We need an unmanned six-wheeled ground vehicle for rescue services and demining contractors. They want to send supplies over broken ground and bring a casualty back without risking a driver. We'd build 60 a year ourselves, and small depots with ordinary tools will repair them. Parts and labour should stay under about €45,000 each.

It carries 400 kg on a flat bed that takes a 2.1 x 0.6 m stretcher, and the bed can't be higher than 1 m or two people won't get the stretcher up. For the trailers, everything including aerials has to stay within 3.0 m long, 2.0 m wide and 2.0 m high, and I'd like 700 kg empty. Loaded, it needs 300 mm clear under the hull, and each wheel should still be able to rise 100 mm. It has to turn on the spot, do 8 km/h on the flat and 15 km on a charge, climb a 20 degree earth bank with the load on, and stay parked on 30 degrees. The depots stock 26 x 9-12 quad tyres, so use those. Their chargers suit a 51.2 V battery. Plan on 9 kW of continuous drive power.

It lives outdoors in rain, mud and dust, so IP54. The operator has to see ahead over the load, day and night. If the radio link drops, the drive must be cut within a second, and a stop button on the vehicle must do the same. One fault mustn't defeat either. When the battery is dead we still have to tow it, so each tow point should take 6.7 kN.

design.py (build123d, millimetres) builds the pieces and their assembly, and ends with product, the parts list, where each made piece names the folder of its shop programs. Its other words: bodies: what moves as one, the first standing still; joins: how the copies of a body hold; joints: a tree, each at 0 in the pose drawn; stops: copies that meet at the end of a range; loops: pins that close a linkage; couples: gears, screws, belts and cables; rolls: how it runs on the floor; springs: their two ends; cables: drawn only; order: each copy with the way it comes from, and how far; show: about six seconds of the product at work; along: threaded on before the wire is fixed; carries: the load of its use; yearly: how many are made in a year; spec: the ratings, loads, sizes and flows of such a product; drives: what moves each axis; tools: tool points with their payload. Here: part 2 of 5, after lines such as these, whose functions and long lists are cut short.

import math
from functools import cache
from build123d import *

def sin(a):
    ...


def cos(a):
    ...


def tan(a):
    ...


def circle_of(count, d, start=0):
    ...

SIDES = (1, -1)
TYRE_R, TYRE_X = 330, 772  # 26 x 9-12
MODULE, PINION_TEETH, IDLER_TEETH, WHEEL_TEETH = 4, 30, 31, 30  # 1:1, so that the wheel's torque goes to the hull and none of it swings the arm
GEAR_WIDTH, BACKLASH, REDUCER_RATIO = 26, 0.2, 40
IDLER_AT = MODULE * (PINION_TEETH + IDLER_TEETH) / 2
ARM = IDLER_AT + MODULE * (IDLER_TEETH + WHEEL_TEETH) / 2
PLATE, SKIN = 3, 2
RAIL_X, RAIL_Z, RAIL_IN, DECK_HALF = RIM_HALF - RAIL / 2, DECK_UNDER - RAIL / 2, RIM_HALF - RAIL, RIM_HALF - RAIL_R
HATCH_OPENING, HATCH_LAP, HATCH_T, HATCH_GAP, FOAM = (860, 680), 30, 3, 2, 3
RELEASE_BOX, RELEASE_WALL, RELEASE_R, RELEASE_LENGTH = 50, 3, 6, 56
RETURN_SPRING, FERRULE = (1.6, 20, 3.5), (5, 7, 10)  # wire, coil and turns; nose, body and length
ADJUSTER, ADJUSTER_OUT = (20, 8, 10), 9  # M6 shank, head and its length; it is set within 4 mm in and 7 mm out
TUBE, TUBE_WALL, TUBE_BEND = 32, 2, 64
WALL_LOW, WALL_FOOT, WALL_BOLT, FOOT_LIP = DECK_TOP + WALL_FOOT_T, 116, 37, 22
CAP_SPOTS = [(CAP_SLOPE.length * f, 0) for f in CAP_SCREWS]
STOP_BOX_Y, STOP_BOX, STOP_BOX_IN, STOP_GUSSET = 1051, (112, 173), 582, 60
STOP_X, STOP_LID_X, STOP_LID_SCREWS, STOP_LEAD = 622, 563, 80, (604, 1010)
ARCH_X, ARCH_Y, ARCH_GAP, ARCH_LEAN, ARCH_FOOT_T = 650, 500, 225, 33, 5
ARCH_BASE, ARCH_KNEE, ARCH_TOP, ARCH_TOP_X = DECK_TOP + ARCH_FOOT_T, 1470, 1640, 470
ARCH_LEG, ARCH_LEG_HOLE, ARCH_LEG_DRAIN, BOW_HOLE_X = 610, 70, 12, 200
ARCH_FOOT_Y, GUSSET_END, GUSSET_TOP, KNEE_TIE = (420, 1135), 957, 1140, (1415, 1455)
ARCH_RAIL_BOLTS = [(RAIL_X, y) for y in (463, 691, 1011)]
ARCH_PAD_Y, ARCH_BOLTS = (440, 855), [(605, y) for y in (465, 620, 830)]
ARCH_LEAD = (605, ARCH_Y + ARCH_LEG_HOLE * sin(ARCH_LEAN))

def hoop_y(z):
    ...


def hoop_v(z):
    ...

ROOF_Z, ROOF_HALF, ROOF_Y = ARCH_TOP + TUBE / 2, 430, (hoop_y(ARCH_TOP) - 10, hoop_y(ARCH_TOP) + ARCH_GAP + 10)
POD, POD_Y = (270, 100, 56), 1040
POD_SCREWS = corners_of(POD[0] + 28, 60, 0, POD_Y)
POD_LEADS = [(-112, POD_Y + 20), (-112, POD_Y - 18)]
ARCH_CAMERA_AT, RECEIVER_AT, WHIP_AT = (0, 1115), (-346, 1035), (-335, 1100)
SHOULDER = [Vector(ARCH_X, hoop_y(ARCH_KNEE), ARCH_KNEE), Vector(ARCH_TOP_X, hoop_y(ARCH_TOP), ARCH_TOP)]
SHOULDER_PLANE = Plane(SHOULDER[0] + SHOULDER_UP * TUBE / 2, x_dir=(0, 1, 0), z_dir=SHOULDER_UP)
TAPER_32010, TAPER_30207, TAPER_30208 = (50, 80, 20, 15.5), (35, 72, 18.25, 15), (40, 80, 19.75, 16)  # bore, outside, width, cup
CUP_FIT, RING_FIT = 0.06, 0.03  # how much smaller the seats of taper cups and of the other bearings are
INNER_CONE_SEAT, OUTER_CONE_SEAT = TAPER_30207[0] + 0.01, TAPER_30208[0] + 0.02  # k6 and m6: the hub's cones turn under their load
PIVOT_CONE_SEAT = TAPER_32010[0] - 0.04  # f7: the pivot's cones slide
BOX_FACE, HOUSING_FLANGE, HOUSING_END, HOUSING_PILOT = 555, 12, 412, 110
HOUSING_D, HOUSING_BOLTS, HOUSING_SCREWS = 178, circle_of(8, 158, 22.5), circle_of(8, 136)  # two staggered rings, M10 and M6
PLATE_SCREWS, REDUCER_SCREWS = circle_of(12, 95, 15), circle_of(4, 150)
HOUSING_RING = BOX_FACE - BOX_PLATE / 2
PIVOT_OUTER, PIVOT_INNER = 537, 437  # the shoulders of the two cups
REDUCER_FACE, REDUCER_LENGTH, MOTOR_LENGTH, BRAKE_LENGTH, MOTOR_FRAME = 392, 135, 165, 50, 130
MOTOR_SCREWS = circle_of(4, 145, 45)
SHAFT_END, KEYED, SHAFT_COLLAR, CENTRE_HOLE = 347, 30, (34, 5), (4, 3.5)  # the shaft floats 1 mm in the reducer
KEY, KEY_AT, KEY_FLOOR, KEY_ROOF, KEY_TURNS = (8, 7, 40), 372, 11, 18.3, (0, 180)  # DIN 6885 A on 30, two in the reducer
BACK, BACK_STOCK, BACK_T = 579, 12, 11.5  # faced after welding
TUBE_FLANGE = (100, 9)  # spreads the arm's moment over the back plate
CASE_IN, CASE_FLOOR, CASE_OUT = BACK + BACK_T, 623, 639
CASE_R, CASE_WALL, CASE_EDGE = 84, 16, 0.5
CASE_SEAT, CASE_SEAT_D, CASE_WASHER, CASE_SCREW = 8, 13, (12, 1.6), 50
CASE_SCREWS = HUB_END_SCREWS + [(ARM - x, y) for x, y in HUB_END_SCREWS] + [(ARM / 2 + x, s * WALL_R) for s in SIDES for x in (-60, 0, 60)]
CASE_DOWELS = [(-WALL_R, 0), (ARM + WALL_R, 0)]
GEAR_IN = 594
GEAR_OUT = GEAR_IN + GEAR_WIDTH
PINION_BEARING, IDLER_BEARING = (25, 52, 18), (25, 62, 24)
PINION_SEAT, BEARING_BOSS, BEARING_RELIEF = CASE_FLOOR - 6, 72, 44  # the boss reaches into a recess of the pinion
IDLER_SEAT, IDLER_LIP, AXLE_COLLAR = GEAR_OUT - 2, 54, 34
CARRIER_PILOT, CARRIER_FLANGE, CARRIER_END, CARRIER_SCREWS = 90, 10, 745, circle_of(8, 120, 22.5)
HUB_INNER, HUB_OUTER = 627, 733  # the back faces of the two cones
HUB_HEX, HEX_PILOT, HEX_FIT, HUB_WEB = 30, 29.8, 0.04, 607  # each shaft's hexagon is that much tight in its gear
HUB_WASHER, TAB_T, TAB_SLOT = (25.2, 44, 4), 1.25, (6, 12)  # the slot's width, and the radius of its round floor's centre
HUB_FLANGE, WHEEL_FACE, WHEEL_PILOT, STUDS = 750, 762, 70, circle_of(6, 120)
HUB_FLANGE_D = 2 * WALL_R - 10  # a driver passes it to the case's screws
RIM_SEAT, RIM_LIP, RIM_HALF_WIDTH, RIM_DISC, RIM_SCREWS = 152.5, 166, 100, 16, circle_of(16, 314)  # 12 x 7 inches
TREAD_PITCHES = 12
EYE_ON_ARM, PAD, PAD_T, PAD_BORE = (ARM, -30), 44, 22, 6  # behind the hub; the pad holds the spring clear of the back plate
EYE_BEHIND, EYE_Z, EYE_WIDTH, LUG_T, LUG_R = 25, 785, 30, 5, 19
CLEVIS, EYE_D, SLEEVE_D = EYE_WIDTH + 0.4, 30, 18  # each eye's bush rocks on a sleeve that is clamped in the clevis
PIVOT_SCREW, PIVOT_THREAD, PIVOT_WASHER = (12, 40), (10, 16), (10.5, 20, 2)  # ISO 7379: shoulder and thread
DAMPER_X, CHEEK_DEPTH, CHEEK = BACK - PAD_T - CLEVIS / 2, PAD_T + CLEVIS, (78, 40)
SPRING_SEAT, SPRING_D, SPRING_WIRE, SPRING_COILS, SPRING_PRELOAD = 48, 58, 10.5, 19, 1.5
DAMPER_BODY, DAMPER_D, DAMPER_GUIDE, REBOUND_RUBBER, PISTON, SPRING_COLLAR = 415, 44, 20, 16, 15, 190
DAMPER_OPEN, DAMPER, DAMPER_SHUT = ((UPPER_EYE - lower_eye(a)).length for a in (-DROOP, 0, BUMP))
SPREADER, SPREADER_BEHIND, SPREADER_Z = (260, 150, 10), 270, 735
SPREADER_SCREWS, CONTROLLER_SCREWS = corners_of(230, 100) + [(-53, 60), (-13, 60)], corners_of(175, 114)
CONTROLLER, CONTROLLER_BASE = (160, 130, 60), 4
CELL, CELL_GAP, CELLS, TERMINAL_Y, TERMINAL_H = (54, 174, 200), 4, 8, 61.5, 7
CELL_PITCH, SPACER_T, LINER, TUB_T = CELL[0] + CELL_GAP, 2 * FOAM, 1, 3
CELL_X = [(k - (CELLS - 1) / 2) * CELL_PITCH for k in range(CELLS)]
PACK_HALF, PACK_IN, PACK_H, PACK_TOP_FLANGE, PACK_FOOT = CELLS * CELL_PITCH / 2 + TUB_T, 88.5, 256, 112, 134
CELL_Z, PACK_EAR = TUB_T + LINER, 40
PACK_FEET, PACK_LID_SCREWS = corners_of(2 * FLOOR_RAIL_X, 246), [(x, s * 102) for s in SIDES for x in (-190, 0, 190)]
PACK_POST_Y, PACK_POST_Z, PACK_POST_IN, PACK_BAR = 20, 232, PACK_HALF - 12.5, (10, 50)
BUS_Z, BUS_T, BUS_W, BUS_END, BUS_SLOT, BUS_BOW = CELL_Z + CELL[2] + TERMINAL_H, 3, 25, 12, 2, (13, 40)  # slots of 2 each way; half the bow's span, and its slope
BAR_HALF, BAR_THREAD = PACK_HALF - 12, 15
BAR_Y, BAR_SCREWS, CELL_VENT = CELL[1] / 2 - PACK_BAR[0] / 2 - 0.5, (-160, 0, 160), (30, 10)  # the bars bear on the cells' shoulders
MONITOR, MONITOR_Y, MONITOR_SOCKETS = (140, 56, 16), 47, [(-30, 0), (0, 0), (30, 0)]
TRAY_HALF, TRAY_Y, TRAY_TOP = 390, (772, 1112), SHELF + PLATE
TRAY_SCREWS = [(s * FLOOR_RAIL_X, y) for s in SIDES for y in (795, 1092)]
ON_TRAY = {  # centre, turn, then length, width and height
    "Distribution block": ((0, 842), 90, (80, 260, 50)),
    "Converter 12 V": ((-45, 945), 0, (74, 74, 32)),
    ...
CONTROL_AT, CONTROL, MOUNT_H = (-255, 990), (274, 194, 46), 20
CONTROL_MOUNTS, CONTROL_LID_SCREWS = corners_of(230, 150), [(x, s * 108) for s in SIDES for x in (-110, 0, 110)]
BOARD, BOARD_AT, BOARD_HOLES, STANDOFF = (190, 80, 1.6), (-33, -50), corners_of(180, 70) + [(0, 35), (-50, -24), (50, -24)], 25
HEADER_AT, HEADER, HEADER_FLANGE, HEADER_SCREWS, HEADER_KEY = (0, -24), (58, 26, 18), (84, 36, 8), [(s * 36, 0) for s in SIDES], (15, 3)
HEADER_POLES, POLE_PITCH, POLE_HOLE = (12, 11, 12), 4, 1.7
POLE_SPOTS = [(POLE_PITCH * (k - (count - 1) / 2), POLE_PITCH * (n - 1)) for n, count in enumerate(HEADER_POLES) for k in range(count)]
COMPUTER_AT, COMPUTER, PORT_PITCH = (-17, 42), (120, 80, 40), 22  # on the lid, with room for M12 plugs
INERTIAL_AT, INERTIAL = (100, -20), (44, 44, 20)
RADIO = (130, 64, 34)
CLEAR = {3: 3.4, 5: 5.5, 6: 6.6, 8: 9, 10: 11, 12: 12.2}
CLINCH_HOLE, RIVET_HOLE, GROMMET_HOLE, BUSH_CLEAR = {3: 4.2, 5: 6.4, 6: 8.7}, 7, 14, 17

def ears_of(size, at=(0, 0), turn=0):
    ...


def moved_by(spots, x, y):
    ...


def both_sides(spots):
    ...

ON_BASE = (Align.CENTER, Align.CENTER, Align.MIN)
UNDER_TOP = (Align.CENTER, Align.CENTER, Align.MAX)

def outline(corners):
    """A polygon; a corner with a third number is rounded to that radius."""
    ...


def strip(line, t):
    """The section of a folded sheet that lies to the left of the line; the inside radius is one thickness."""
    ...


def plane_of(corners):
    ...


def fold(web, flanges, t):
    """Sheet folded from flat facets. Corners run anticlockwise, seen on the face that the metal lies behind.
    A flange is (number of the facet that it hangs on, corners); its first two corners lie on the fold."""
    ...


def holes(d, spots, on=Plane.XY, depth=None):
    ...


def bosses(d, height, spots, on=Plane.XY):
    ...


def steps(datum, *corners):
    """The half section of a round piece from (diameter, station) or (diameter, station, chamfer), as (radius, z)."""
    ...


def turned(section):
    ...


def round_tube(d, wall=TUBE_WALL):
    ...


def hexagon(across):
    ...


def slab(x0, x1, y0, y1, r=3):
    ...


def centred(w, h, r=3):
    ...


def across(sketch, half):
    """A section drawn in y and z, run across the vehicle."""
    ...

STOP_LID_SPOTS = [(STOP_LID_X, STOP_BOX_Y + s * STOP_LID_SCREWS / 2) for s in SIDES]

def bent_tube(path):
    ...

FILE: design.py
@cache
def make_rub_strip():
    """Keeps the load off the cap's sloping edge."""
    with BuildPart() as part:
        extrude(slab(CAP_SPOTS[0][0] - 18, CAP_SPOTS[-1][0] + 18, -15, 15, 5), PLATE)
        holes(CLEAR[5], CAP_SPOTS)
    return part.part


@cache
def make_stop_box():
    """A U round the stop button, which faces the rear."""
    w, out = STOP_BOX[0] / 2, DECK_HALF - STOP_X
    with BuildPart() as part:
        extrude(strip([(STOP_BOX_IN - STOP_X, -w), (out, -w), (out, w), (STOP_BOX_IN - STOP_X, w)], PLATE), STOP_BOX[1] / 2, both=True)
        holes(22.3, [(0, 0)], Plane((0, w, 0), z_dir=(0, 1, 0)), PLATE)
    return part.part


@cache
def make_stop_gusset():
    """Braces the box's front on the arch's foot."""
    with BuildPart() as part:
        extrude(outline([(0, 0), (0, STOP_BOX[1]), (-PLATE, STOP_BOX[1]), (-STOP_GUSSET, PLATE), (-STOP_GUSSET, 0)]), PLATE)
    return part.part


@cache
def make_stop_lid():
    top, wall = ARCH_FOOT_T + STOP_BOX[1] + SKIN, STOP_BOX_IN - STOP_X - 2 * SKIN
    with BuildPart() as part:
        section = strip([(DECK_HALF - STOP_X, top), (wall, top), (wall, SKIN), (STOP_LID_X - STOP_X - 10, SKIN)], SKIN)
        extrude(Plane.XZ * section, STOP_BOX[0] / 2, both=True)
        holes(CLEAR[6], moved_by(STOP_LID_SPOTS, -STOP_X, -STOP_BOX_Y))
    return part.part


# ================================================================ Arch
BOW_HALF = [(ARCH_X, ARCH_LEG, 0), (ARCH_X, hoop_v(ARCH_KNEE), 0), (ARCH_TOP_X, hoop_v(ARCH_TOP), 0)]
BOW_PATH = BOW_HALF + [(-x, v, 0) for x, v, _ in BOW_HALF[::-1]]


@cache
def make_arch_leg():
    """Sawn straight, so that its foot can be mitred, and butted to the bow."""
    with BuildPart() as part:
        extrude(Plane.XZ.offset(-ARCH_LEG) * round_tube(TUBE), ARCH_LEG + TUBE)
        split(bisect_by=Plane((0, 0, 0), z_dir=(0, cos(ARCH_LEAN), sin(ARCH_LEAN))))
        holes(GROMMET_HOLE, [(ARCH_LEG_HOLE, 0)], Plane.YZ)  # cable way
        holes(5, [(ARCH_LEG_DRAIN, 0)], Plane.YZ)  # drain
    return part.part


@cache
def make_arch_bow():
    with BuildPart() as part:
        bent_tube(BOW_PATH)
        holes(GROMMET_HOLE, both_sides([(BOW_HOLE_X, hoop_v(ARCH_TOP))]), Plane.XY, TUBE)
    return part.part


@cache
def make_left_arch_foot():
    """An angle that hooks over the side rail, and carries the arch and the stop box."""
    out = DECK_HALF + 2 * ARCH_FOOT_T
    with BuildPart() as part:
        section = strip([(out, -FOOT_LIP), (out, ARCH_FOOT_T), (STOP_BOX_IN, ARCH_FOOT_T)], ARCH_FOOT_T)
        extrude(Plane.XZ.offset(-ARCH_FOOT_Y[1]) * section, ARCH_FOOT_Y[1] - ARCH_FOOT_Y[0])
        holes(CLEAR[10], ARCH_BOLTS)
        holes(CLEAR[8], ARCH_RAIL_BOLTS)
        holes(GROMMET_HOLE, [ARCH_LEAD, STOP_LEAD])
    return part.part


@cache
def make_right_arch_foot():
    with BuildPart() as part:
        add(make_left_arch_foot())
        mirror(about=Plane.YZ, mode=Mode.REPLACE)
    return part.part


@cache
def make_arch_gusset():
    with BuildPart() as part:
        extrude(outline([(ARCH_Y - 4, ARCH_BASE), (GUSSET_END, ARCH_BASE), (GUSSET_END, GUSSET_TOP - 80, 30),
                         (hoop_y(GUSSET_TOP) + ARCH_GAP + 12, GUSSET_TOP, 6), (hoop_y(GUSSET_TOP) - 4, GUSSET_TOP, 3)]), SKIN)
    return part.part


@cache
def make_knee_tie():
    low, high = KNEE_TIE
    with BuildPart() as part:
        extrude(outline([(hoop_y(low) - 4, low, 2), (hoop_y(low) + ARCH_GAP + 4, low, 2),
                         (hoop_y(high) + ARCH_GAP + 4, high, 2), (hoop_y(high) - 4, high, 2)]), SKIN)
    return part.part


@cache
def make_shoulder_plate():
    run = SHOULDER_PLANE.to_local_coords(SHOULDER[1])

    def bay(low, high, margin, r):
        return outline([(run.X * f + x, run.Y * f, r) for f, x in ((low, margin), (low, ARCH_GAP - margin), (high, ARCH_GAP - margin), (high, margin))])

    with BuildPart() as part:
        extrude(bay(0.05, 0.95, -4, 3), SKIN)
        for low, high in ((0.24, 0.44), (0.56, 0.84)):
            extrude(bay(low, high, 45, 12), SKIN, mode=Mode.SUBTRACT)
    return part.part


@cache
def make_arch_roof():
    with BuildPart() as part:
        extrude(slab(-ROOF_HALF, ROOF_HALF, *ROOF_Y, 10), SKIN)
        holes(CLINCH_HOLE[5], POD_SCREWS + ears_of(RADIO, (0, POD_Y)))
        holes(25.3, [ARCH_CAMERA_AT])
        holes(20.3, [RECEIVER_AT, WHIP_AT])
        holes(GROMMET_HOLE, POD_LEADS)
    return part.part


def walls(w, d, h, t):
    """Four walls that hang from the rim of a w x d top at z = 0: front, right, rear, left."""
    x, y, g = w / 2, d / 2, t + 0.3
    runs = [((x - g, -y), (g - x, -y)), ((x, y - g), (x, g - y)), ((g - x, y), (x - g, y)), ((-x, g - y), (-x, y - g))]
    return [(0, [(*a, 0), (*b, 0), (*b, -h), (*a, -h)]) for a, b in runs]


def brim(wall, number, width):
    """A flange turned outward from the free edge of a wall."""
    corners = [Vector(p) for p in wall[1]]
    out = plane_of(corners).z_dir * width
    return number, [corners[3], corners[2], corners[2] + out, corners[3] + out]


def open_box(w, d, h, brims, width):
    sides = walls(w, d, h - SKIN, SKIN)
    sides = [wall if k in brims else walls(w, d, h, SKIN)[k] for k, wall in enumerate(sides)]
    fold([(-w / 2, -d / 2, 0), (w / 2, -d / 2, 0), (w / 2, d / 2, 0), (-w / 2, d / 2, 0)], sides + [brim(sides[k], k + 1, width) for k in brims], SKIN)


@cache
def make_arch_housing():
    with BuildPart() as part:
        open_box(*POD, (1, 3), 22)
        holes(CLEAR[5], moved_by(POD_SCREWS, 0, -POD_Y))
    return part.part


# ================================================================ Pivot and arm
def groove(d, station, floor, width):
    return (d, station - width / 2), (floor, station - width / 2), (floor, station + width / 2), (d, station + width / 2)


HOUSING_GROOVE = (105.2, 4.2)  # for an O-ring 104 x 3
FLANGE_FACE = BOX_FACE + HOUSING_FLANGE
PIVOT_SEAT, INNER_SEAT, OUTER_SEAT = (size[1] - CUP_FIT for size in (TAPER_32010, TAPER_30207, TAPER_30208))
HOUSING_SECTION = steps(
    BOX_FACE, (PIVOT_SEAT, HOUSING_END, 1), (HOUSING_PILOT - 1, HOUSING_END, 1), (HOUSING_PILOT - 1, BOX_FACE - 14),
    (HOUSING_PILOT - 0.05, BOX_FACE - 12), *groove(HOUSING_PILOT - 0.05, HOUSING_RING, *HOUSING_GROOVE),
    (HOUSING_PILOT - 0.05, BOX_FACE), (HOUSING_D, BOX_FACE, 0.5), (HOUSING_D, FLANGE_FACE, 1),
    (85, FLANGE_FACE, 0.5), (85, FLANGE_FACE - 8), (PIVOT_SEAT, FLANGE_FACE - 8, 0.5), (PIVOT_SEAT, PIVOT_OUTER),
    (72, PIVOT_OUTER), (72, PIVOT_INNER), (PIVOT_SEAT, PIVOT_INNER))


@cache
def make_pivot_housing():
    with BuildPart() as part:
        turned(HOUSING_SECTION)
        holes(CLEAR[10], HOUSING_BOLTS, Plane.XY.offset(HOUSING_FLANGE), HOUSING_FLANGE)
        holes(CLEAR[6], HOUSING_SCREWS, Plane.XY.offset(HOUSING_FLANGE), HOUSING_FLANGE)
        holes(6, PLATE_SCREWS, Plane((0, 0, HOUSING_END - BOX_FACE), x_dir=(1, 0, 0), z_dir=(0, 0, -1)), 16)
    return part.part


PIVOT_NUT, PIVOT_NUT_WIDTH, TUBE_END = PIVOT_INNER - TAPER_32010[2], 14, 398  # the thread runs on past the nut's locking ring
TUBE_SECTION = steps(
    BACK, (32, TUBE_END, 0.5), (PIVOT_CONE_SEAT, TUBE_END, 1.5), (PIVOT_CONE_SEAT, PIVOT_OUTER + TAPER_32010[2]),
    (62, PIVOT_OUTER + TAPER_32010[2], 1), (62, BACK - TUBE_FLANGE[1], 2), (TUBE_FLANGE[0], BACK - TUBE_FLANGE[1], 1), (TUBE_FLANGE[0], BACK),
    (43.95, BACK), (43.95, BACK + BACK_T - 3, 0.5), (32, BACK + BACK_T - 3, 0.5))


@cache
def make_pivot_tube():
    with BuildPart() as part:
        turned(TUBE_SECTION)  # M50 x 1.5 at the inner end
    return part.part


PLATE_SEAT = 404
REDUCER_PLATE_SECTION = steps(
    HOUSING_END, (110, REDUCER_FACE, 0.5), (168, REDUCER_FACE, 1), (168, HOUSING_END - 4, 1), (112, HOUSING_END - 4), (112, HOUSING_END),
    (PIVOT_SEAT - 0.05, HOUSING_END), (PIVOT_SEAT - 0.05, HOUSING_END + 4, 0.5), (73, HOUSING_END + 4), (73, REDUCER_FACE + 4), (110, REDUCER_FACE + 4))


@cache
def make_reducer_plate():
    with BuildPart() as part:
        turned(REDUCER_PLATE_SECTION)
        holes(8, REDUCER_SCREWS)
        holes(CLEAR[6], PLATE_SCREWS)
        holes(11, PLATE_SCREWS, Plane.XY.offset(PLATE_SEAT - HOUSING_END), 20)
    return part.part


def capsule(less=0):
    """The arm's outline, round the pivot and the hub."""
    with BuildSketch() as sketch:
        with Locations((ARM / 2, 0)):
            SlotCenterToCenter(ARM, 2 * (CASE_R - less))
    return sketch.sketch


@cache
def make_back_plate():
    """Carries the gear case, metal on metal; the pivot tube and the coil-over's clevis are welded to its underside."""
    with BuildPart() as part:
        extrude(capsule(), BACK_T)
        holes(44, [(0, 0)])
        holes(IDLER_BEARING[0] + 0.03, [(IDLER_AT, 0)])
        holes(8.03, CASE_DOWELS)
        holes(6, CASE_SCREWS)
        chamfer(part.edges().filter_by(GeomType.CIRCLE).filter_by(lambda e: 12 < e.radius < 13).sort_by(Axis.Z)[-1], 0.5)  # leads the O-ring in
    return part.part


PAD_SECTION = steps(0, (CLEAR[12], 0, 0.5), (PAD, 0, 1), (PAD, PAD_T), (PIVOT_THREAD[0], PAD_T), (PIVOT_THREAD[0], PAD_BORE), (CLEAR[12], PAD_BORE))


@cache
def make_damper_pad():
    """Takes the shoulder's end and the thread of the lower eye's screw, so that no hole passes into the gear case."""
    with BuildPart() as part:
        turned(PAD_SECTION)  # M10
    return part.part


@cache
def make_damper_cheek():
    """A bridge over the pad, with which it makes a clevis; both its legs stand edgewise to the coil-over's force."""
    w, depth = CHEEK[0] / 2, CHEEK_DEPTH + LUG_T
    with BuildPart() as part:
        extrude(Plane.XZ * strip([(-w, 0), (-w, -depth), (w, -depth), (w, 0)], LUG_T), CHEEK[1] / 2, both=True)
        holes(CLEAR[12], [(0, 0)])
    return part.part


CASE_HEIGHT, CASE_DEPTH, BOSS_DEPTH, AXLE_SPIGOT = CASE_OUT - CASE_IN, CASE_FLOOR - CASE_IN, PINION_SEAT - CASE_IN, (20, 10)


@cache
def make_gear_case():
    """Open toward the back plate, which lies at z = 0."""
    with BuildPart() as part:
        extrude(capsule(), CASE_HEIGHT)
        chamfer(part.edges().group_by(Axis.Z)[-1], CASE_EDGE)
        extrude(capsule(CASE_WALL), CASE_DEPTH, mode=Mode.SUBTRACT)
        bosses(BEARING_BOSS, CASE_DEPTH - BOSS_DEPTH, [(0, 0)], Plane.XY.offset(BOSS_DEPTH))
        for d, start, depth, at in ((PINION_BEARING[1] - RING_FIT, BOSS_DEPTH, PINION_BEARING[2], (0, 0)), (BEARING_RELIEF, BOSS_DEPTH, PINION_BEARING[2] + 1, (0, 0)),
                                    (AXLE_SPIGOT[0], CASE_DEPTH, AXLE_SPIGOT[1] + 2, (IDLER_AT, 0))):
            holes(d, [at], Plane.XY.offset(start + depth), depth)
        holes(CARRIER_PILOT, [(ARM, 0)])
        seats = part.edges().filter_by(GeomType.CIRCLE)
        chamfer([e for e in seats if e.radius < PINION_BEARING[1] / 2 and e.arc_center.Z < CASE_DEPTH + 1]
                + [e for e in seats if e.radius == CARRIER_PILOT / 2 and e.arc_center.Z > CASE_DEPTH + 1], 0.5)
        holes(8, moved_by(CARRIER_SCREWS, ARM, 0))
        holes(CLEAR[6], CASE_SCREWS)
        holes(CASE_SEAT_D, CASE_SCREWS, Plane.XY.offset(CASE_HEIGHT), CASE_SEAT)
        holes(8, CASE_DOWELS, Plane.XY.offset(12), 12)
    return part.part


def cut_teeth(teeth):
    """The gaps of a spur gear as a hob leaves them: involute flanks at 20 degrees over a root fillet, a tooth on +x."""
    pitch = MODULE * teeth / 2
    base, root, tip = pitch * cos(20), pitch - 1.25 * MODULE, pitch + MODULE + 1

    def involute(r):
        a = math.acos(min(base / r, 1))
        return math.degrees(math.tan(a) - a)

    def flank(r, side):
        a = 180 / teeth + side * (90 / teeth + math.degrees(BACKLASH / 2 / pitch) + involute(r) - involute(pitch))
        return r * cos(a), r * sin(a)

    def fillet_point(run, side):
        corner = math.pi * MODULE / 4 - (pitch - root) * tan(20) + BACKLASH / 2
        r, a = math.hypot(root, run), 180 / teeth + side * math.degrees((corner - run) / pitch + math.atan(run / root))
        return r * cos(a), r * sin(a)

    run = (pitch - root) / tan(20)
    low = math.hypot(root, run)
    with BuildPart(mode=Mode.PRIVATE) as gap:
        with BuildSketch():
            with BuildLine():
                for side in SIDES:
                    Spline(*[flank(low + (tip - low) * f, side) for f in (0, 0.05, 0.15, 0.4, 0.7, 1)])
                    ThreePointArc(fillet_point(0, side), fillet_point(0.65 * run, side), flank(low, side))
                Line(fillet_point(0, 1), fillet_point(0, -1))
                Line(flank(tip, 1), flank(tip, -1))
            make_face()
        extrude(amount=GEAR_WIDTH)
    with PolarLocations(0, teeth):
        add(gap.part, mode=Mode.SUBTRACT)


def tip_d(teeth):
    return MODULE * (teeth + 2)


JOURNAL, JOURNAL_END, PINION_HUB = PINION_BEARING[0] + 0.02, PINION_SEAT + PINION_BEARING[2], PINION_SEAT - GEAR_IN - 1  # ground to m6
SHAFT_SECTION = steps(
    GEAR_IN, (0, SHAFT_END + CENTRE_HOLE[1]), (CENTRE_HOLE[0], SHAFT_END), (KEYED - 0.02, SHAFT_END, 1), (KEYED - 0.02, GEAR_IN - SHAFT_COLLAR[1] - 2),
    (SHAFT_COLLAR[0], GEAR_IN - SHAFT_COLLAR[1] + 2), (SHAFT_COLLAR[0], PINION_SEAT - 2), (HUB_HEX - 1, PINION_SEAT),
    (JOURNAL, PINION_SEAT), (JOURNAL, JOURNAL_END, 1), (0, JOURNAL_END))
PINION_SECTION = steps(0, (HEX_PILOT, 0), (tip_d(PINION_TEETH), 0), (tip_d(PINION_TEETH), GEAR_WIDTH), (96, GEAR_WIDTH), (92, PINION_HUB), (HEX_PILOT, PINION_HUB))
PINION_HOLES, WHEEL_HOLES = (20, circle_of(6, 70, 30)), (16, circle_of(8, 67))


def key_shape():
    with BuildSketch() as sketch:
        SlotOverall(KEY[2], KEY[0], rotation=90)
    return sketch.sketch


def keyway(width, reach, z0, z1, mode=Mode.SUBTRACT, turns=(0,)):
    with Locations(*[Rot(Z=turn) * Pos(reach / 2, 0, z0) for turn in turns]):
        Box(reach, width, z1 - z0, align=ON_BASE, mode=mode)


@cache
def make_drive_shaft():
    """Runs through the pivot tube, from the reducer to the pinion, which is pressed onto its hexagon as far as the flats go."""
    with BuildPart() as part:
        turned(SHAFT_SECTION)
        with BuildSketch():
            Circle(SHAFT_COLLAR[0])
            add(hexagon(HUB_HEX + HEX_FIT), mode=Mode.SUBTRACT)
        extrude(amount=PINION_SEAT - GEAR_IN, mode=Mode.SUBTRACT)
        for turn in KEY_TURNS:
            extrude(Plane.YZ.rotated((0, 0, turn)).offset(KEY_FLOOR) * Pos(0, KEY_AT - GEAR_IN) * key_shape(), KEY[1], mode=Mode.SUBTRACT)
    return part.part


@cache
def make_pinion():
    with BuildPart() as part:
        turned(PINION_SECTION)
        extrude(hexagon(HUB_HEX), PINION_HUB, mode=Mode.SUBTRACT)
        cut_teeth(PINION_TEETH)
        holes(*PINION_HOLES)
    return part.part


IDLER_BORE = IDLER_BEARING[1] - 0.03  # P7: the outer ring turns under its load
IDLER_SECTION = steps(GEAR_IN, (IDLER_BORE, GEAR_IN, 1), (tip_d(IDLER_TEETH), GEAR_IN), (tip_d(IDLER_TEETH), GEAR_OUT),
                      (IDLER_LIP, GEAR_OUT), (IDLER_LIP, IDLER_SEAT), (IDLER_BORE, IDLER_SEAT))


@cache
def make_idler_gear():
    with BuildPart() as part:
        turned(IDLER_SECTION)
        cut_teeth(IDLER_TEETH)
    return part.part


AXLE_RING, AXLE_GROOVE, SPACER_FROM = BACK + 3.5, (21.8, 2.8), CASE_IN + 0.1  # for an O-ring 21 x 2; the spacer lets the case's joint close
AXLE_SECTION = steps(
    CASE_FLOOR, (0, BACK + 0.5), (IDLER_BEARING[0], BACK + 0.5, 0.5), *groove(IDLER_BEARING[0], AXLE_RING, *AXLE_GROOVE),
    (IDLER_BEARING[0], IDLER_SEAT), (AXLE_COLLAR, IDLER_SEAT), (AXLE_COLLAR, CASE_FLOOR),
    (AXLE_SPIGOT[0] + 0.04, CASE_FLOOR), (AXLE_SPIGOT[0] + 0.04, CASE_FLOOR + AXLE_SPIGOT[1], 1), (0, CASE_FLOOR + AXLE_SPIGOT[1]))
SPACER_SECTION = steps(SPACER_FROM, (25.2, SPACER_FROM, 0.3), (AXLE_COLLAR, SPACER_FROM, 0.3),
                       (AXLE_COLLAR, IDLER_SEAT - IDLER_BEARING[2], 0.3), (25.2, IDLER_SEAT - IDLER_BEARING[2], 0.3))


@cache
def make_idler_axle():
    with BuildPart() as part:
        turned(AXLE_SECTION)
    return part.part


@cache
def make_idler_spacer():
    with BuildPart() as part:
        turned(SPACER_SECTION)
    return part.part


WHEEL_GEAR_SECTION = steps(
    GEAR_IN, (HEX_PILOT, HUB_WEB), (86, HUB_WEB), (90, GEAR_IN), (tip_d(WHEEL_TEETH), GEAR_IN), (tip_d(WHEEL_TEETH), GEAR_OUT),
    (48, GEAR_OUT), (48, HUB_INNER, 0.5), (HEX_PILOT, HUB_INNER))


@cache
def make_wheel_gear():
    with BuildPart() as part:
        turned(WHEEL_GEAR_SECTION)
        cut_teeth(WHEEL_TEETH)
        extrude(hexagon(HUB_HEX), HUB_INNER - GEAR_IN, mode=Mode.SUBTRACT)
        holes(*WHEEL_HOLES)
    return part.part


INNER_CUP, OUTER_CUP = HUB_INNER + TAPER_30207[2], HUB_OUTER - TAPER_30208[2]
CARRIER_RING, CARRIER_GROOVE = CASE_OUT - 6, (85.2, 4.2)  # for an O-ring 84 x 3
CUP_SHOULDERS, CONE_SHOULDERS, CAGE_ROOM = (64, 70), (44, 46), 5  # abutments of the 30207 and the 30208, clear of their cages
CARRIER_SECTION = steps(
    CASE_OUT, (INNER_SEAT, CASE_FLOOR + 2, 1), (CARRIER_PILOT - 0.05, CASE_FLOOR + 2, 1), *groove(CARRIER_PILOT - 0.05, CARRIER_RING, *CARRIER_GROOVE),
    (CARRIER_PILOT - 0.05, CASE_OUT), (138, CASE_OUT, 0.5),
    (138, CASE_OUT + CARRIER_FLANGE, 1), (96, CASE_OUT + CARRIER_FLANGE, 2), (96, CARRIER_END, 2), (OUTER_SEAT, CARRIER_END, 1),
    (OUTER_SEAT, OUTER_CUP), (CUP_SHOULDERS[1], OUTER_CUP), (CUP_SHOULDERS[1], OUTER_CUP - CAGE_ROOM), (CUP_SHOULDERS[0], OUTER_CUP - CAGE_ROOM - 3),
    (CUP_SHOULDERS[0], INNER_CUP), (INNER_SEAT, INNER_CUP))


@cache
def make_hub_carrier():
    with BuildPart() as part:
        turned(CARRIER_SECTION)
        holes(CLEAR[8], CARRIER_SCREWS)
    return part.part


# The nut clamps washer, gear, inner cone, spacer and outer cone against the shaft's shoulder with 150 N m, and a tab locks it
HUB_END, HEX_FROM, HEX_TO = GEAR_IN - 1, HUB_WEB + 0.5, HUB_INNER + 0.5
HUB_THREAD, HUB_WAIST, INNER_SEAT_END, OUTER_SEAT_START = HEX_FROM - 3, 39.8, INNER_CUP + 1, OUTER_CUP - 1
HUB_SECTION = steps(
    WHEEL_FACE, (0, HUB_END + CENTRE_HOLE[1]), (CENTRE_HOLE[0], HUB_END), (25, HUB_END, 1.2), (25, HUB_THREAD), (22.6, HUB_THREAD), (22.6, HEX_FROM),
    (HUB_HEX - 2, HEX_FROM), (HUB_HEX + 2, HEX_FROM + 1), (INNER_CONE_SEAT, HEX_FROM + 1), (INNER_CONE_SEAT, INNER_SEAT_END), (HUB_WAIST, INNER_SEAT_END, 1.5),
    (HUB_WAIST, OUTER_SEAT_START - 2), (OUTER_CONE_SEAT, OUTER_SEAT_START), (OUTER_CONE_SEAT, HUB_OUTER), (55, HUB_OUTER, 1), (55, HUB_FLANGE, 3),
    (HUB_FLANGE_D, HUB_FLANGE, 1), (HUB_FLANGE_D, WHEEL_FACE, 1), (WHEEL_PILOT - 0.1, WHEEL_FACE), (WHEEL_PILOT - 0.1, WHEEL_FACE + 8, 1), (0, WHEEL_FACE + 8))
CONE_GAP = (INNER_CUP - 1, OUTER_CUP + 1)
HUB_SPACER_SECTION = steps(
    CONE_GAP[0], (40.2, CONE_GAP[0], 0.3), (CONE_SHOULDERS[0], CONE_GAP[0], 0.3), (CONE_SHOULDERS[0], CONE_GAP[0] + CAGE_ROOM),
    (CONE_SHOULDERS[1], CONE_GAP[0] + CAGE_ROOM + 1), (CONE_SHOULDERS[1], CONE_GAP[1], 0.3), (40.2, CONE_GAP[1], 0.3))


@cache
def make_hub_shaft():
    with BuildPart() as part:
        turned(HUB_SECTION)  # M25 x 1.5 at the inner end
        with BuildSketch(Plane.XY.offset(HEX_FROM - WHEEL_FACE)):
            Circle(TAPER_30207[0])
            add(hexagon(HUB_HEX + HEX_FIT), mode=Mode.SUBTRACT)
        extrude(amount=HEX_TO - HEX_FROM, mode=Mode.SUBTRACT)
        with BuildSketch(Plane.XY.offset(HUB_END - WHEEL_FACE)):
            SlotCenterPoint((TAB_SLOT[1] + 2, 0), (TAB_SLOT[1], 0), TAB_SLOT[0])  # for the tab washer
        extrude(amount=HUB_THREAD - HUB_END, mode=Mode.SUBTRACT)
        holes(10.5, STUDS)
    return part.part


@cache
def make_hub_spacer():
    """Faced to suit its pair of bearings, so that they have no play when the nut is tight."""
    with BuildPart() as part:
        turned(HUB_SPACER_SECTION)
    return part.part

@cache
def make_heat_spreader():
    with BuildPart() as part:
        extrude(centred(*SPREADER[:2], 6), SPREADER[2])
        holes(6, SPREADER_SCREWS)
        holes(5, CONTROLLER_SCREWS)
    return part.part


# ================================================================ Battery and equipment
@cache
def make_battery_tub():
    """Its ends stand above the lid, as lifting ears."""
    top = PACK_H + PACK_EAR
    with BuildPart() as part:
        extrude(Plane.XZ * strip([(-PACK_HALF, top), (-PACK_HALF, 0), (PACK_HALF, 0), (PACK_HALF, top)], TUB_T), PACK_IN, both=True)
        fillet(part.edges().filter_by(Axis.X).group_by(Axis.Z)[-1], 20)
        holes(20, [(0, top - PACK_EAR / 2)], Plane.YZ)
        holes(25.3, [(PACK_POST_Y, PACK_POST_Z)], Plane.YZ)
    return part.part


@cache
def make_battery_side():
    with BuildPart() as part:
        across(strip([(PACK_TOP_FLANGE, PACK_H), (PACK_IN, PACK_H), (PACK_IN, 0), (PACK_FOOT, 0)], SKIN), PACK_HALF)
        holes(CLEAR[6], [p for p in PACK_FEET if p[1] > 0])
        holes(CLINCH_HOLE[5], [p for p in PACK_LID_SCREWS if p[1] > 0], Plane.XY.offset(PACK_H), SKIN)
    return part.part


@cache
def make_battery_lid():
    with BuildPart() as part:
        extrude(centred(2 * (PACK_HALF - TUB_T - 0.5), 2 * PACK_TOP_FLANGE), SKIN)
        with BuildSketch():
            with Locations(*[(x, 0) for x in CELL_X]):
                SlotOverall(*CELL_VENT, rotation=90)  # over each cell's vent
        extrude(amount=SKIN, mode=Mode.SUBTRACT)
        holes(CLEAR[5], PACK_LID_SCREWS + [(x, s * BAR_Y) for s in SIDES for x in BAR_SCREWS])
        holes(CLINCH_HOLE[5], ears_of(MONITOR, (0, MONITOR_Y)))
        holes(13, moved_by(MONITOR_SOCKETS, 0, MONITOR_Y))
    return part.part


@cache
def make_cell_bar():
    """Two are screwed under the lid; they hold the cells down by their shoulders, and leave the vents free."""
    with BuildPart() as part:
        Box(2 * BAR_HALF, *PACK_BAR)
        holes(5, [(x, 0) for x in BAR_SCREWS], Plane.XY.offset(PACK_BAR[1] / 2), BAR_THREAD)
    return part.part


@cache
def make_cell_strip():
    with BuildPart() as part:
        extrude(centred(2 * BAR_HALF, PACK_BAR[0]), FOAM)
    return part.part


@cache
def make_cell_spacer():
    """Parts and insulates two cells, and gives as they swell. It fills the lined case, which keeps it in place."""
    with BuildPart() as part:
        extrude(centred(2 * (PACK_IN - LINER) - 0.2, CELL[2]), SPACER_T)
    return part.part


@cache
def make_cell_liner():
    """Insulates the cells from the floor and the sides of their case."""
    with BuildPart() as part:
        extrude(centred(2 * (PACK_HALF - TUB_T - FOAM), CELL[1]), LINER)
    return part.part


@cache
def make_cell_pad():
    with BuildPart() as part:
        extrude(centred(CELL[1] - 10, CELL[2] - 10), FOAM)
    return part.part


BUS_HALF, BUS_RISE, BUS_POLES = CELL_PITCH / 2 + BUS_END, BUS_BOW[0] * tan(BUS_BOW[1]), [(s * CELL_PITCH / 2, 0) for s in SIDES]


def pole_slots(spots):
    with BuildSketch(mode=Mode.PRIVATE) as slots:
        with Locations(*spots):
            SlotCenterToCenter(2 * BUS_SLOT, CLEAR[6])
    extrude(slots.sketch, BUS_T, mode=Mode.SUBTRACT)


@cache
def make_busbar():
    """Its slots take up the cells' tolerance, and its bow what they move in service."""
    with BuildPart() as part:
        section = strip([(-BUS_HALF, 0), (-BUS_BOW[0], 0), (0, BUS_RISE), (BUS_BOW[0], 0), (BUS_HALF, 0)], BUS_T)
        extrude(Plane.XZ * section, BUS_W / 2, both=True)
        pole_slots(BUS_POLES)
    return part.part


@cache
def make_terminal_strap():
    """From the plus pole to its post; the long leg runs along the case's end, and bends as the stack moves."""
    reach, run, rise = PACK_POST_IN - CELL_X[-1], PACK_POST_Y + TERMINAL_Y, PACK_POST_Z - BUS_Z
    w = BUS_W / 2
    with BuildPart() as part:
        extrude(Plane.XZ * strip([(-BUS_END, 0), (reach, 0), (reach, rise + w)], BUS_T), w, both=True)
        extrude(Plane.YZ.offset(reach) * outline([(0, rise - w), (run + w, rise - w, 4), (run + w, rise + w, 4), (0, rise + w)]), -BUS_T, dir=(1, 0, 0))
        pole_slots([(0, 0)])
        holes(CLEAR[8], [(run, rise)], Plane.YZ)
    return part.part


@cache
def make_return_strap():
    with BuildPart() as part:
        add(make_terminal_strap())
        mirror(about=Plane.YZ, mode=Mode.REPLACE)
    return part.part


TRAY_NUTS = [p for at, turn, size in ON_TRAY.values() for p in ears_of(size, at, turn)]


@cache
def make_equipment_tray():
    with BuildPart() as part:
        across(strip([(TRAY_Y[0], 20), (TRAY_Y[0], 0), (TRAY_Y[1], 0), (TRAY_Y[1], 20)], PLATE), TRAY_HALF)
        holes(CLEAR[6], TRAY_SCREWS)
        holes(CLINCH_HOLE[5], TRAY_NUTS)
        holes(CLINCH_HOLE[6], moved_by(CONTROL_MOUNTS, *CONTROL_AT))
    return part.part


BOARD_POSTS = moved_by(BOARD_HOLES, *BOARD_AT)
CONTROL_NUTS, COMPUTER_NUTS = ears_of(INERTIAL, INERTIAL_AT, 90), ears_of(COMPUTER, COMPUTER_AT)
ENTRY_AT = moved_by([HEADER_AT], *BOARD_AT)[0]


@cache
def make_control_box():
    """Drawn bottom up, as it is folded."""
    with BuildPart() as part:
        open_box(*CONTROL, (0, 2), 20)
        for d, spots in ((CLEAR[6], CONTROL_MOUNTS), (CLINCH_HOLE[3], BOARD_POSTS), (CLINCH_HOLE[5], CONTROL_NUTS + CONTROL_LID_SCREWS)):
            holes(d, [(x, -y) for x, y in spots])
    return part.part


@cache
def make_control_lid():
    with BuildPart() as part:
        extrude(centred(CONTROL[0], CONTROL[1] + 40), SKIN)
        holes(CLEAR[5], CONTROL_LID_SCREWS)
        holes(CLINCH_HOLE[5], COMPUTER_NUTS)
        extrude(Pos(*ENTRY_AT) * centred(HEADER[0] + 2, HEADER[1] + 2), SKIN, mode=Mode.SUBTRACT)
        holes(CLEAR[3], moved_by(HEADER_SCREWS, *ENTRY_AT))
    return part.part


@cache
def make_controller_board():
    with BuildPart() as part:
        extrude(centred(*BOARD[:2]), BOARD[2])
        holes(3.2, BOARD_HOLES)
        holes(POLE_HOLE, moved_by(POLE_SPOTS, *HEADER_AT))
    return part.part


# ================================================================ Bought: wheel and coil-over
# Contours from the bead or the shoulder to the crown, as radius and half width
CARCASS = [(RIM_LIP, 89), (212, 104), (258, 105), (284, 97), (298, 80), (310, 20)]
LINING = [(0, 80), (RIM_LIP, 80), (205, 95), (256, 97), (279, 90), (291, 76), (302, 19)]
LUG_SECTION = [(262, 108), (287, 108), (306, 97), (335, 60)]
LUGS = [  # place in the pitch, then corners round and across the tread
    (0.13, [(-34, 120), (16, 120), (26, 84), (42, 56), (18, 34), (-6, 58), (-24, 68)]),
    (0.64, [(-28, 120), (18, 120), (26, 86), (4, 66), (-19, 76)]),
    (0.62, [(-26, 40), (8, 52), (30, 30), (4, 6), (-30, 16)]),
    (0.00, [(-30, 44), (-8, 36), (14, 10), (-12, 6), (-38, 22)])]


def other_wall(contour):
    return [(r, -z) for r, z in contour]


def both_walls(contour):
    return contour + other_wall(contour)[::-1]


@cache
def make_tyre():
    with BuildPart() as pitch:
        for side in SIDES:
            for place, corners in LUGS:
                with BuildPart(mode=Mode.PRIVATE) as lug:
                    extrude(Plane.YZ * outline([(side * u, side * z) for u, z in corners]), TYRE_R + 5, dir=(1, 0, 0))
                    extrude(Plane.XZ * outline(both_walls(LUG_SECTION)), 60, both=True, mode=Mode.INTERSECT)
                add(lug.part, rotation=(0, 0, (side * place + 2) * 360 / TREAD_PITCHES))
        Sphere(TYRE_R, mode=Mode.INTERSECT)
    with BuildPart() as part:
        with BuildSketch(Plane.XZ):
            with BuildLine():
                ThreePointArc(*CARCASS[:3])
                ThreePointArc(*other_wall(CARCASS[:3]))
                Polyline(both_walls(CARCASS[2:]))
                Polyline(both_walls([CARCASS[0], (RIM_SEAT, CARCASS[0][1])]))
            make_face()
        revolve(axis=Axis.Z)
        with PolarLocations(0, TREAD_PITCHES):
            add(pitch.part, clean=False)
        revolve(Plane.XZ * outline(both_walls(LINING)), Axis.Z, mode=Mode.SUBTRACT, clean=False)
    return part.part


RIM_OUT = TYRE_X - WHEEL_FACE + RIM_HALF_WIDTH


@cache
def make_rim():
    """Deep dish with six split spokes and a bolted ring; z = 0 is its face on the hub."""
    out, back, bead = RIM_OUT, RIM_OUT - 2 * RIM_HALF_WIDTH, RIM_HALF_WIDTH - CARCASS[0][1]
    with BuildPart() as part:
        turned([(WHEEL_PILOT / 2, 0), (78, 0), (128, 16), (128, -35), (147, -55), (147, back), (RIM_LIP, back), (RIM_LIP, back + bead),
                (RIM_SEAT, back + bead), (RIM_SEAT, -52), (133, -32), (133, 28), (RIM_SEAT, 62), (RIM_SEAT, out - bead), (RIM_LIP, out - bead),
                (RIM_LIP, out - 1), (RIM_LIP - 1, out), (148, out), (146, 64), (127, 31), (82, RIM_DISC + 6), (76, RIM_DISC), (WHEEL_PILOT / 2, RIM_DISC)])
        with BuildSketch(Plane.XY.offset(-5)):
            with PolarLocations(0, 6):
                add(outline([(84, -12, 5), (120, -34, 6), (120, 34, 6), (84, 12, 5)]))
            with PolarLocations(104, 6, 30):
                SlotOverall(36, 11)
        extrude(amount=45, mode=Mode.SUBTRACT)
        holes(10.6, STUDS)
        holes(5, RIM_SCREWS, Plane.XY.offset(out), 9.5)
    return part.part


@cache
def make_hub_cap():
    with BuildPart() as part:
        turned(steps(0, (64, 10), (WHEEL_PILOT, 10), (WHEEL_PILOT, RIM_DISC), (78, RIM_DISC), (70, 52), (58, 60), (20, 62), (0, 62), (0, 57), (56, 57), (64, 50)))
    return part.part


@cache
def make_wheel_stud():
    with BuildPart() as part:
        turned(steps(0, (0, -4), (17, -4, 1), (17, 0), (10.5, 0), (10.5, WHEEL_FACE - HUB_FLANGE - 1), (10, WHEEL_FACE - HUB_FLANGE), (10, 41, 1), (0, 41)))
    return part.part


@cache
def make_wheel_nut():
    with BuildPart() as part:
        turned(steps(0, (0, 0), (21, 0), (21, 3), (16, 5), (16, 22), (12, 26), (6, 28), (0, 28)))
        extrude(hexagon(17), 18)
        holes(10, [(0, 0)], Plane.XY.offset(18), 18)
    return part.part


def damper_end(section):
    """An eye with its bush, about x at the origin, and what follows along z."""
    with BuildPart() as part:
        turned(steps(0, (0, 8), (20, 8), (20, 30), *section))
        Cylinder(EYE_D / 2, EYE_WIDTH, rotation=(0, 90, 0))
        holes(SLEEVE_D + 0.05, [(0, 0)], Plane.YZ)
    return part.part


@cache
def make_damper_body():
    """With the collar that sets the spring."""
    guide = DAMPER_BODY - DAMPER_GUIDE
    return damper_end([(DAMPER_D, 42), (DAMPER_D, SPRING_COLLAR - 12), (72, SPRING_COLLAR - 12, 1), (72, SPRING_COLLAR), (DAMPER_D, SPRING_COLLAR),
                       (DAMPER_D, DAMPER_BODY, 2), (14.1, DAMPER_BODY), (14.1, guide), (36.1, guide), (36.1, 60), (0, 60)])


@cache
def make_damper_rod():
    """With the two rubbers that end the arm's travel: one under the spring's seat, and one on the piston for the rebound."""
    bump, rebound = DAMPER_SHUT - DAMPER_BODY, DAMPER_OPEN - DAMPER_BODY + DAMPER_GUIDE
    piston = rebound + REBOUND_RUBBER
    return damper_end([(38, SPRING_SEAT - 8), (72, SPRING_SEAT - 6, 1), (72, SPRING_SEAT), (40, SPRING_SEAT), (30, bump), (14, bump), (14, rebound),
                       (24, rebound), (30, piston), (36, piston), (36, piston + PISTON), (0, piston + PISTON)])


@cache
def make_coil_spring(wire, d, turns, length):
    """Its active coils, as fitted; the closed ends are left off."""
    with BuildPart() as part:
        with BuildLine() as path:
            coil = Helix((length - wire) / turns, length - wire, d / 2, (0, 0, wire / 2))
        with BuildSketch(Plane(coil @ 0, z_dir=coil % 0)):
            Circle(wire / 2)
        sweep(path=path.line, is_frenet=True)
    return part.part


@cache
def make_pivot_screw():
    (d, shoulder), (thread_d, threaded) = PIVOT_SCREW, PIVOT_THREAD
    with BuildPart() as part:
        turned(steps(0, (0, -shoulder - threaded), (thread_d, -shoulder - threaded, 0.8), (thread_d, -shoulder), (d - 0.02, -shoulder, 0.3), (d - 0.02, 0),
                     (18, 0), (18, 9, 0.9), (0, 9)))
        extrude(Plane.XY.offset(9) * hexagon(6), -5, mode=Mode.SUBTRACT)
    return part.part


# ================================================================ Bought: drive
def square_flange():
    with BuildSketch() as sketch:
        Rectangle(MOTOR_FRAME, MOTOR_FRAME)
        Circle(82, mode=Mode.INTERSECT)
    return sketch.sketch


@cache
def make_reducer_case():
    end = -REDUCER_LENGTH
    with BuildPart() as part:
        extrude(Plane.XY.offset(end) * square_flange(), 22)
        turned(steps(0, (0, end), (115, end), (115, -12), (166, -12, 1), (166, 0), (109.95, 0), (109.95, 3.5, 0.5), (0, 3.5)))
        revolve(Plane.XZ * outline(steps(0, (0, end), (110, end), (110, end + 5), (40, end + 5), (40, end + 7), (50.1, end + 7), (50.1, -60.5),
                                         (96, -60.5), (96, -3.9), (45.1, -3.9), (45.1, 4), (0, 4))), Axis.Z, mode=Mode.SUBTRACT)
        holes(CLEAR[8], REDUCER_SCREWS, Plane.XY, 12)
        holes(8, MOTOR_SCREWS, Plane.XY.offset(end + 22), 22)
    return part.part


@cache
def make_reducer_output():
    """The second planet carrier; bore 30 with two keyways to DIN 6885."""
    with BuildPart() as part:
        turned(steps(0, (0, -60), (95, -60), (95, -4), (45, -4), (45, 4), (KEYED, 4, 0.5), (KEYED, -46), (0, -46)))
        keyway(KEY[0], KEY_ROOF, -46, 4, turns=KEY_TURNS)
    return part.part


@cache
def make_reducer_input():
    """The first sun's hub; bore 22 with a keyway."""
    end = 7.1 - REDUCER_LENGTH
    with BuildPart() as part:
        turned(steps(0, (22, end, 0.5), (50, end), (50, -60.5), (0, -60.5), (0, end + 45), (22, end + 45)))
        keyway(6, 13.8, end, end + 45)
    return part.part


MOTOR_SOCKETS, BRAKE_SOCKET, SOCKET_TOP = {"signals": (-58, 14), "phases": (-95, 26)}, -MOTOR_LENGTH - 22, 100
LEVER, LEVER_EYE, LEVER_ANCHOR = (10 - MOTOR_LENGTH - BRAKE_LENGTH, 24), 108, -MOTOR_LENGTH - 3  # the brake's hand release


@cache
def make_motor_stator():
    with BuildPart() as part:
        turned(steps(0, (0, -MOTOR_LENGTH), (124, -MOTOR_LENGTH, 2), (124, 0), (109.95, 0), (109.95, 3.5, 0.5), (0, 3.5)))
        extrude(square_flange(), -12)
        for k in range(8):
            revolve(Plane.XZ * outline([(58, -28 - 16 * k), (63, -28 - 16 * k), (63, -34 - 16 * k), (58, -34 - 16 * k)]), Axis.Z, mode=Mode.SUBTRACT)
        extrude(Plane.ZX.offset(50) * Pos(-80, 0) * centred(80, 56, 5), 38)
        for z, d in MOTOR_SOCKETS.values():
            bosses(d, 12, [(z, 0)], Plane.ZX.offset(SOCKET_TOP - 12))
        revolve(Plane.XZ * outline(steps(0, (0, -MOTOR_LENGTH), (25.05, -MOTOR_LENGTH), (25.05, -140.1), (71, -140.1), (71, -24.9),
                                         (25.05, -24.9), (25.05, 4), (0, 4))), Axis.Z, mode=Mode.SUBTRACT)
        holes(CLEAR[8], MOTOR_SCREWS)
    return part.part


@cache
def make_motor_rotor():
    """With the brake's disc on its tail."""
    disc = -MOTOR_LENGTH - 12
    with BuildPart() as part:
        turned(steps(0, (0, disc), (96, disc), (96, disc + 8), (25, disc + 8), (25, -140), (70, -140), (70, -25), (25, -25), (25, 4),
                     (21.98, 4), (21.98, 50, 1), (0, 50)))
        keyway(6, 13.5, 12, 46, Mode.ADD)
    return part.part


@cache
def make_motor_brake():
    top, end = -MOTOR_LENGTH, -MOTOR_LENGTH - BRAKE_LENGTH
    with BuildPart() as part:
        turned(steps(0, (0, end), (118, end, 4), (118, top), (100, top), (100, top - 12.3), (0, top - 12.3)))
        bosses(12, SOCKET_TOP - 55, [(BRAKE_SOCKET, 0)], Plane.ZX.offset(55))
        bosses(8, 70, [LEVER], Plane.ZX.offset(45))
        extrude(Plane.XY.offset(LEVER_ANCHOR) * slab(LEVER[1] - 8, LEVER[1] + 8, 46, LEVER_EYE + 8), -4)  # holds the cable's adjuster
        holes(CLEAR[3], [(LEVER[1], LEVER_EYE)])
        holes(6, [(LEVER[1], LEVER_EYE)], Plane.XY.offset(LEVER_ANCHOR), 4)
    return part.part


@cache
def make_cable_adjuster():
    """The sheath ends in its head, which lies on z = 0."""
    shank, head, high = ADJUSTER
    with BuildPart() as part:
        turned(steps(0, (2.6, -shank), (6, -shank, 0.5), (6, 0), (head, 0), (head, high, 0.5), (5.2, high), (5.2, 2), (2.6, 2)))
        extrude(hexagon(head), high - 2)
        holes(5.2, [(0, 0)], Plane.XY.offset(high), high - 2)
        holes(2.6, [(0, 0)])
    return part.part


@cache
def make_sheath_ferrule():
    nose, body, high = FERRULE[0] + 0.08, *FERRULE[1:]  # the nose is tight in its hole
    with BuildPart() as part:
        turned(steps(0, (2.6, -RELEASE_WALL), (nose, -RELEASE_WALL, 0.3), (nose, 0), (body, 0), (body, high), (5.2, high), (5.2, 1), (2.6, 1)))
    return part.part


CHAIN_SOCKET, CHAINS = 55, {"bus": 22, "stop": -22}  # in and out for each, coded apart


@cache
def make_motor_controller():
    """Motor sockets on the end toward -x, supply on the other, those of the bus and the stop cable on top."""
    l, w, h = CONTROLLER
    with BuildPart() as part:
        extrude(centred(l + 30, w, 5), CONTROLLER_BASE)
        extrude(centred(l, w, 8), h)
        with GridLocations(0, 12, 1, 9):
            with Locations((0, 0, h)):
                Box(70, 6, 8, align=UNDER_TOP, mode=Mode.SUBTRACT)
        bosses(26, 12, [(0, h / 2)], Plane.YZ.offset(l / 2))
        bosses(26, 12, [(0, h / 2)], Plane.YZ.offset(-l / 2 - 12))
        bosses(14, 12, [(s * 34, h / 2) for s in SIDES], Plane.YZ.offset(-l / 2 - 12))
        bosses(14, 10, [(s * CHAIN_SOCKET, y) for s in SIDES for y in CHAINS.values()], Plane.XY.offset(h))
        holes(CLEAR[5], CONTROLLER_SCREWS)
    return part.part


def raceway(size, z):
    bore, outside, _, cup = size
    return outside - (outside - bore) * (0.32 - 0.18 * z / cup)


@cache
def make_taper_cup(size):
    """Its back face is z = 0."""
    with BuildPart() as part:
        turned(steps(0, (raceway(size, 0), 0), (size[1], 0, 1), (size[1], size[3]), (raceway(size, size[3]), size[3])))
    return part.part


@cache
def make_taper_cone(size):
    """With its rollers, in the cup's coordinates."""
    bore, _, width, cup = size
    with BuildPart() as part:
        turned(steps(0, (bore, 1), (raceway(size, 1) - 0.06, 1), (raceway(size, cup) - 0.06, cup), (bore + 13, cup + 1), (bore + 13, width), (bore, width, 1)))
    return part.part


@cache
def make_bearing_ring(size, outer):
    """The inner ring carries the rollers, which run between the outer ring's ribs."""
    bore, outside, width = size
    seat, land, play = outside if outer else bore, bore + (outside - bore) / 3, 0.04 * outer
    with BuildPart() as part:
        turned(steps(0, (seat, 0, 0.3), (seat, width, 0.3), (land + 2 * play, width), (land + 2 * play, 0.75 * width + play),
                     (land + 8 + 2 * play, 0.75 * width + play), (land + 8 + 2 * play, 0.25 * width - play), (land + 2 * play, 0.25 * width - play), (land + 2 * play, 0)))
    return part.part


@cache
def make_lip_seal(bore, outside, width):
    with BuildPart() as part:
        turned(steps(0, (outside - 4, 0), (outside, 0, 0.5), (outside, width), (bore + 2, width), (bore - 0.5, width - 4), (bore - 0.5, width - 5),
                     (bore + 4, width - 6), (bore + 6, width - 2), (outside - 4, width - 2)))
    return part.part


@cache
def make_o_ring(bore, cord):
    with BuildPart() as part:
        Torus((bore + cord) / 2, cord / 2)
    return part.part


@cache
def make_shaft_nut(bore, face, outside, width):
    with BuildPart() as part:
        turned(steps(0, (bore, 0, 0.5), (face, 0), (outside, 2), (outside, width), (bore, width, 0.5)))
        with PolarLocations(outside / 2, 4):
            Box(5, 6, width, align=ON_BASE, mode=Mode.SUBTRACT)
    return part.part


@cache
def make_tab_washer():
    """Its tongue lies in the shaft's slot, and one of its tabs is bent up into a slot of the nut; the others are left off."""
    with BuildPart() as part:
        turned(steps(0, (25.2, 0), (32, 0), (32, TAB_T), (25.2, TAB_T)))
        extrude(slab(10.5, 18.25, -2.4, 2.4, 0.3), TAB_T)
        extrude(slab(18.25 - TAB_T, 18.25, -2.4, 2.4, 0.3), 6)
    return part.part


@cache
def make_key():
    with BuildPart() as part:
        extrude(Plane.YZ * key_shape(), KEY[1])
    return part.part


@cache
def make_dowel():
    with BuildPart() as part:
        turned(steps(0, (0, 0), (8, 0, 0.8), (8, 20, 0.8), (0, 20)))
    return part.part


# ================================================================ Bought: electrics and fittings
NECK = 16


def through_panel(neck, *head, length=NECK):
    """A fitting with a threaded neck toward -z, and its head on the panel at z = 0."""
    turned(steps(0, (0, -length), (neck, -length, 1), (neck, 0), *head))


@cache
def make_lamp():
    with BuildPart() as part:
        through_panel(20, (46, 0), (46, 20, 2), (36, 20), (36, 16), (0, 16))
    return part.part


@cache
def make_lens(d):
    with BuildPart() as part:
        turned(steps(0, (0, 0), (d, 0), (d, 4), (0.6 * d, 7), (0.2 * d, 8), (0, 8)))
    return part.part


@cache
def make_drive_camera():
    with BuildPart() as part:
        through_panel(20, (52, 0), (52, 30), (64, 36), (64, 56, 1), (54, 56), (54, 48), (0, 48))
    return part.part


@cache
def make_arch_camera():
    """A day and a thermal camera on one yoke; +z points down and +y forward."""
    with BuildPart() as part:
        through_panel(25, (96, 0), (96, 34, 4), (0, 34))
        extrude(Pos(0, 20, 30) * centred(30, 90, 8), 80)
        for x, low in ((-54, 140), (54, 128)):
            extrude(Plane.XZ.offset(-95) * slab(x - 42, x + 42, 46, low, 16), 135)
        holes(54, [(-54, 94), (54, 88)], Plane((0, 95, 0), x_dir=(-1, 0, 0), z_dir=(0, 1, 0)), 8)
    return part.part


@cache
def make_position_aerial():
    with BuildPart() as part:
        through_panel(20, (30, 0), (30, 10, 3), (18, 10), (18, 68), (46, 72), (46, 82), (30, 88), (0, 88))
    return part.part


@cache
def make_whip_aerial():
    with BuildPart() as part:
        through_panel(20, (30, 0), (30, 12, 3), (16, 12), (16, 40), (11, 46), (9, 150, 2), (0, 150))
    return part.part


@cache
def make_stop_button():
    with BuildPart() as part:
        through_panel(22, (30, 0), (30, 12), (22, 12), (22, 18), (40, 18), (40, 26), (28, 31), (10, 32), (0, 32), length=45)
    return part.part


@cache
def make_isolator():
    with BuildPart() as part:
        through_panel(40, (66, 0), (66, 14, 3), (36, 14), (36, 22), (0, 22), length=45)
        extrude(Pos(0, 0, 22) * centred(60, 14, 5), 20)
    return part.part


@cache
def make_charge_socket():
    with BuildPart() as part:
        through_panel(40, (58, 0), (58, 5), (48, 5), (48, 28, 3), (0, 28), length=45)
    return part.part
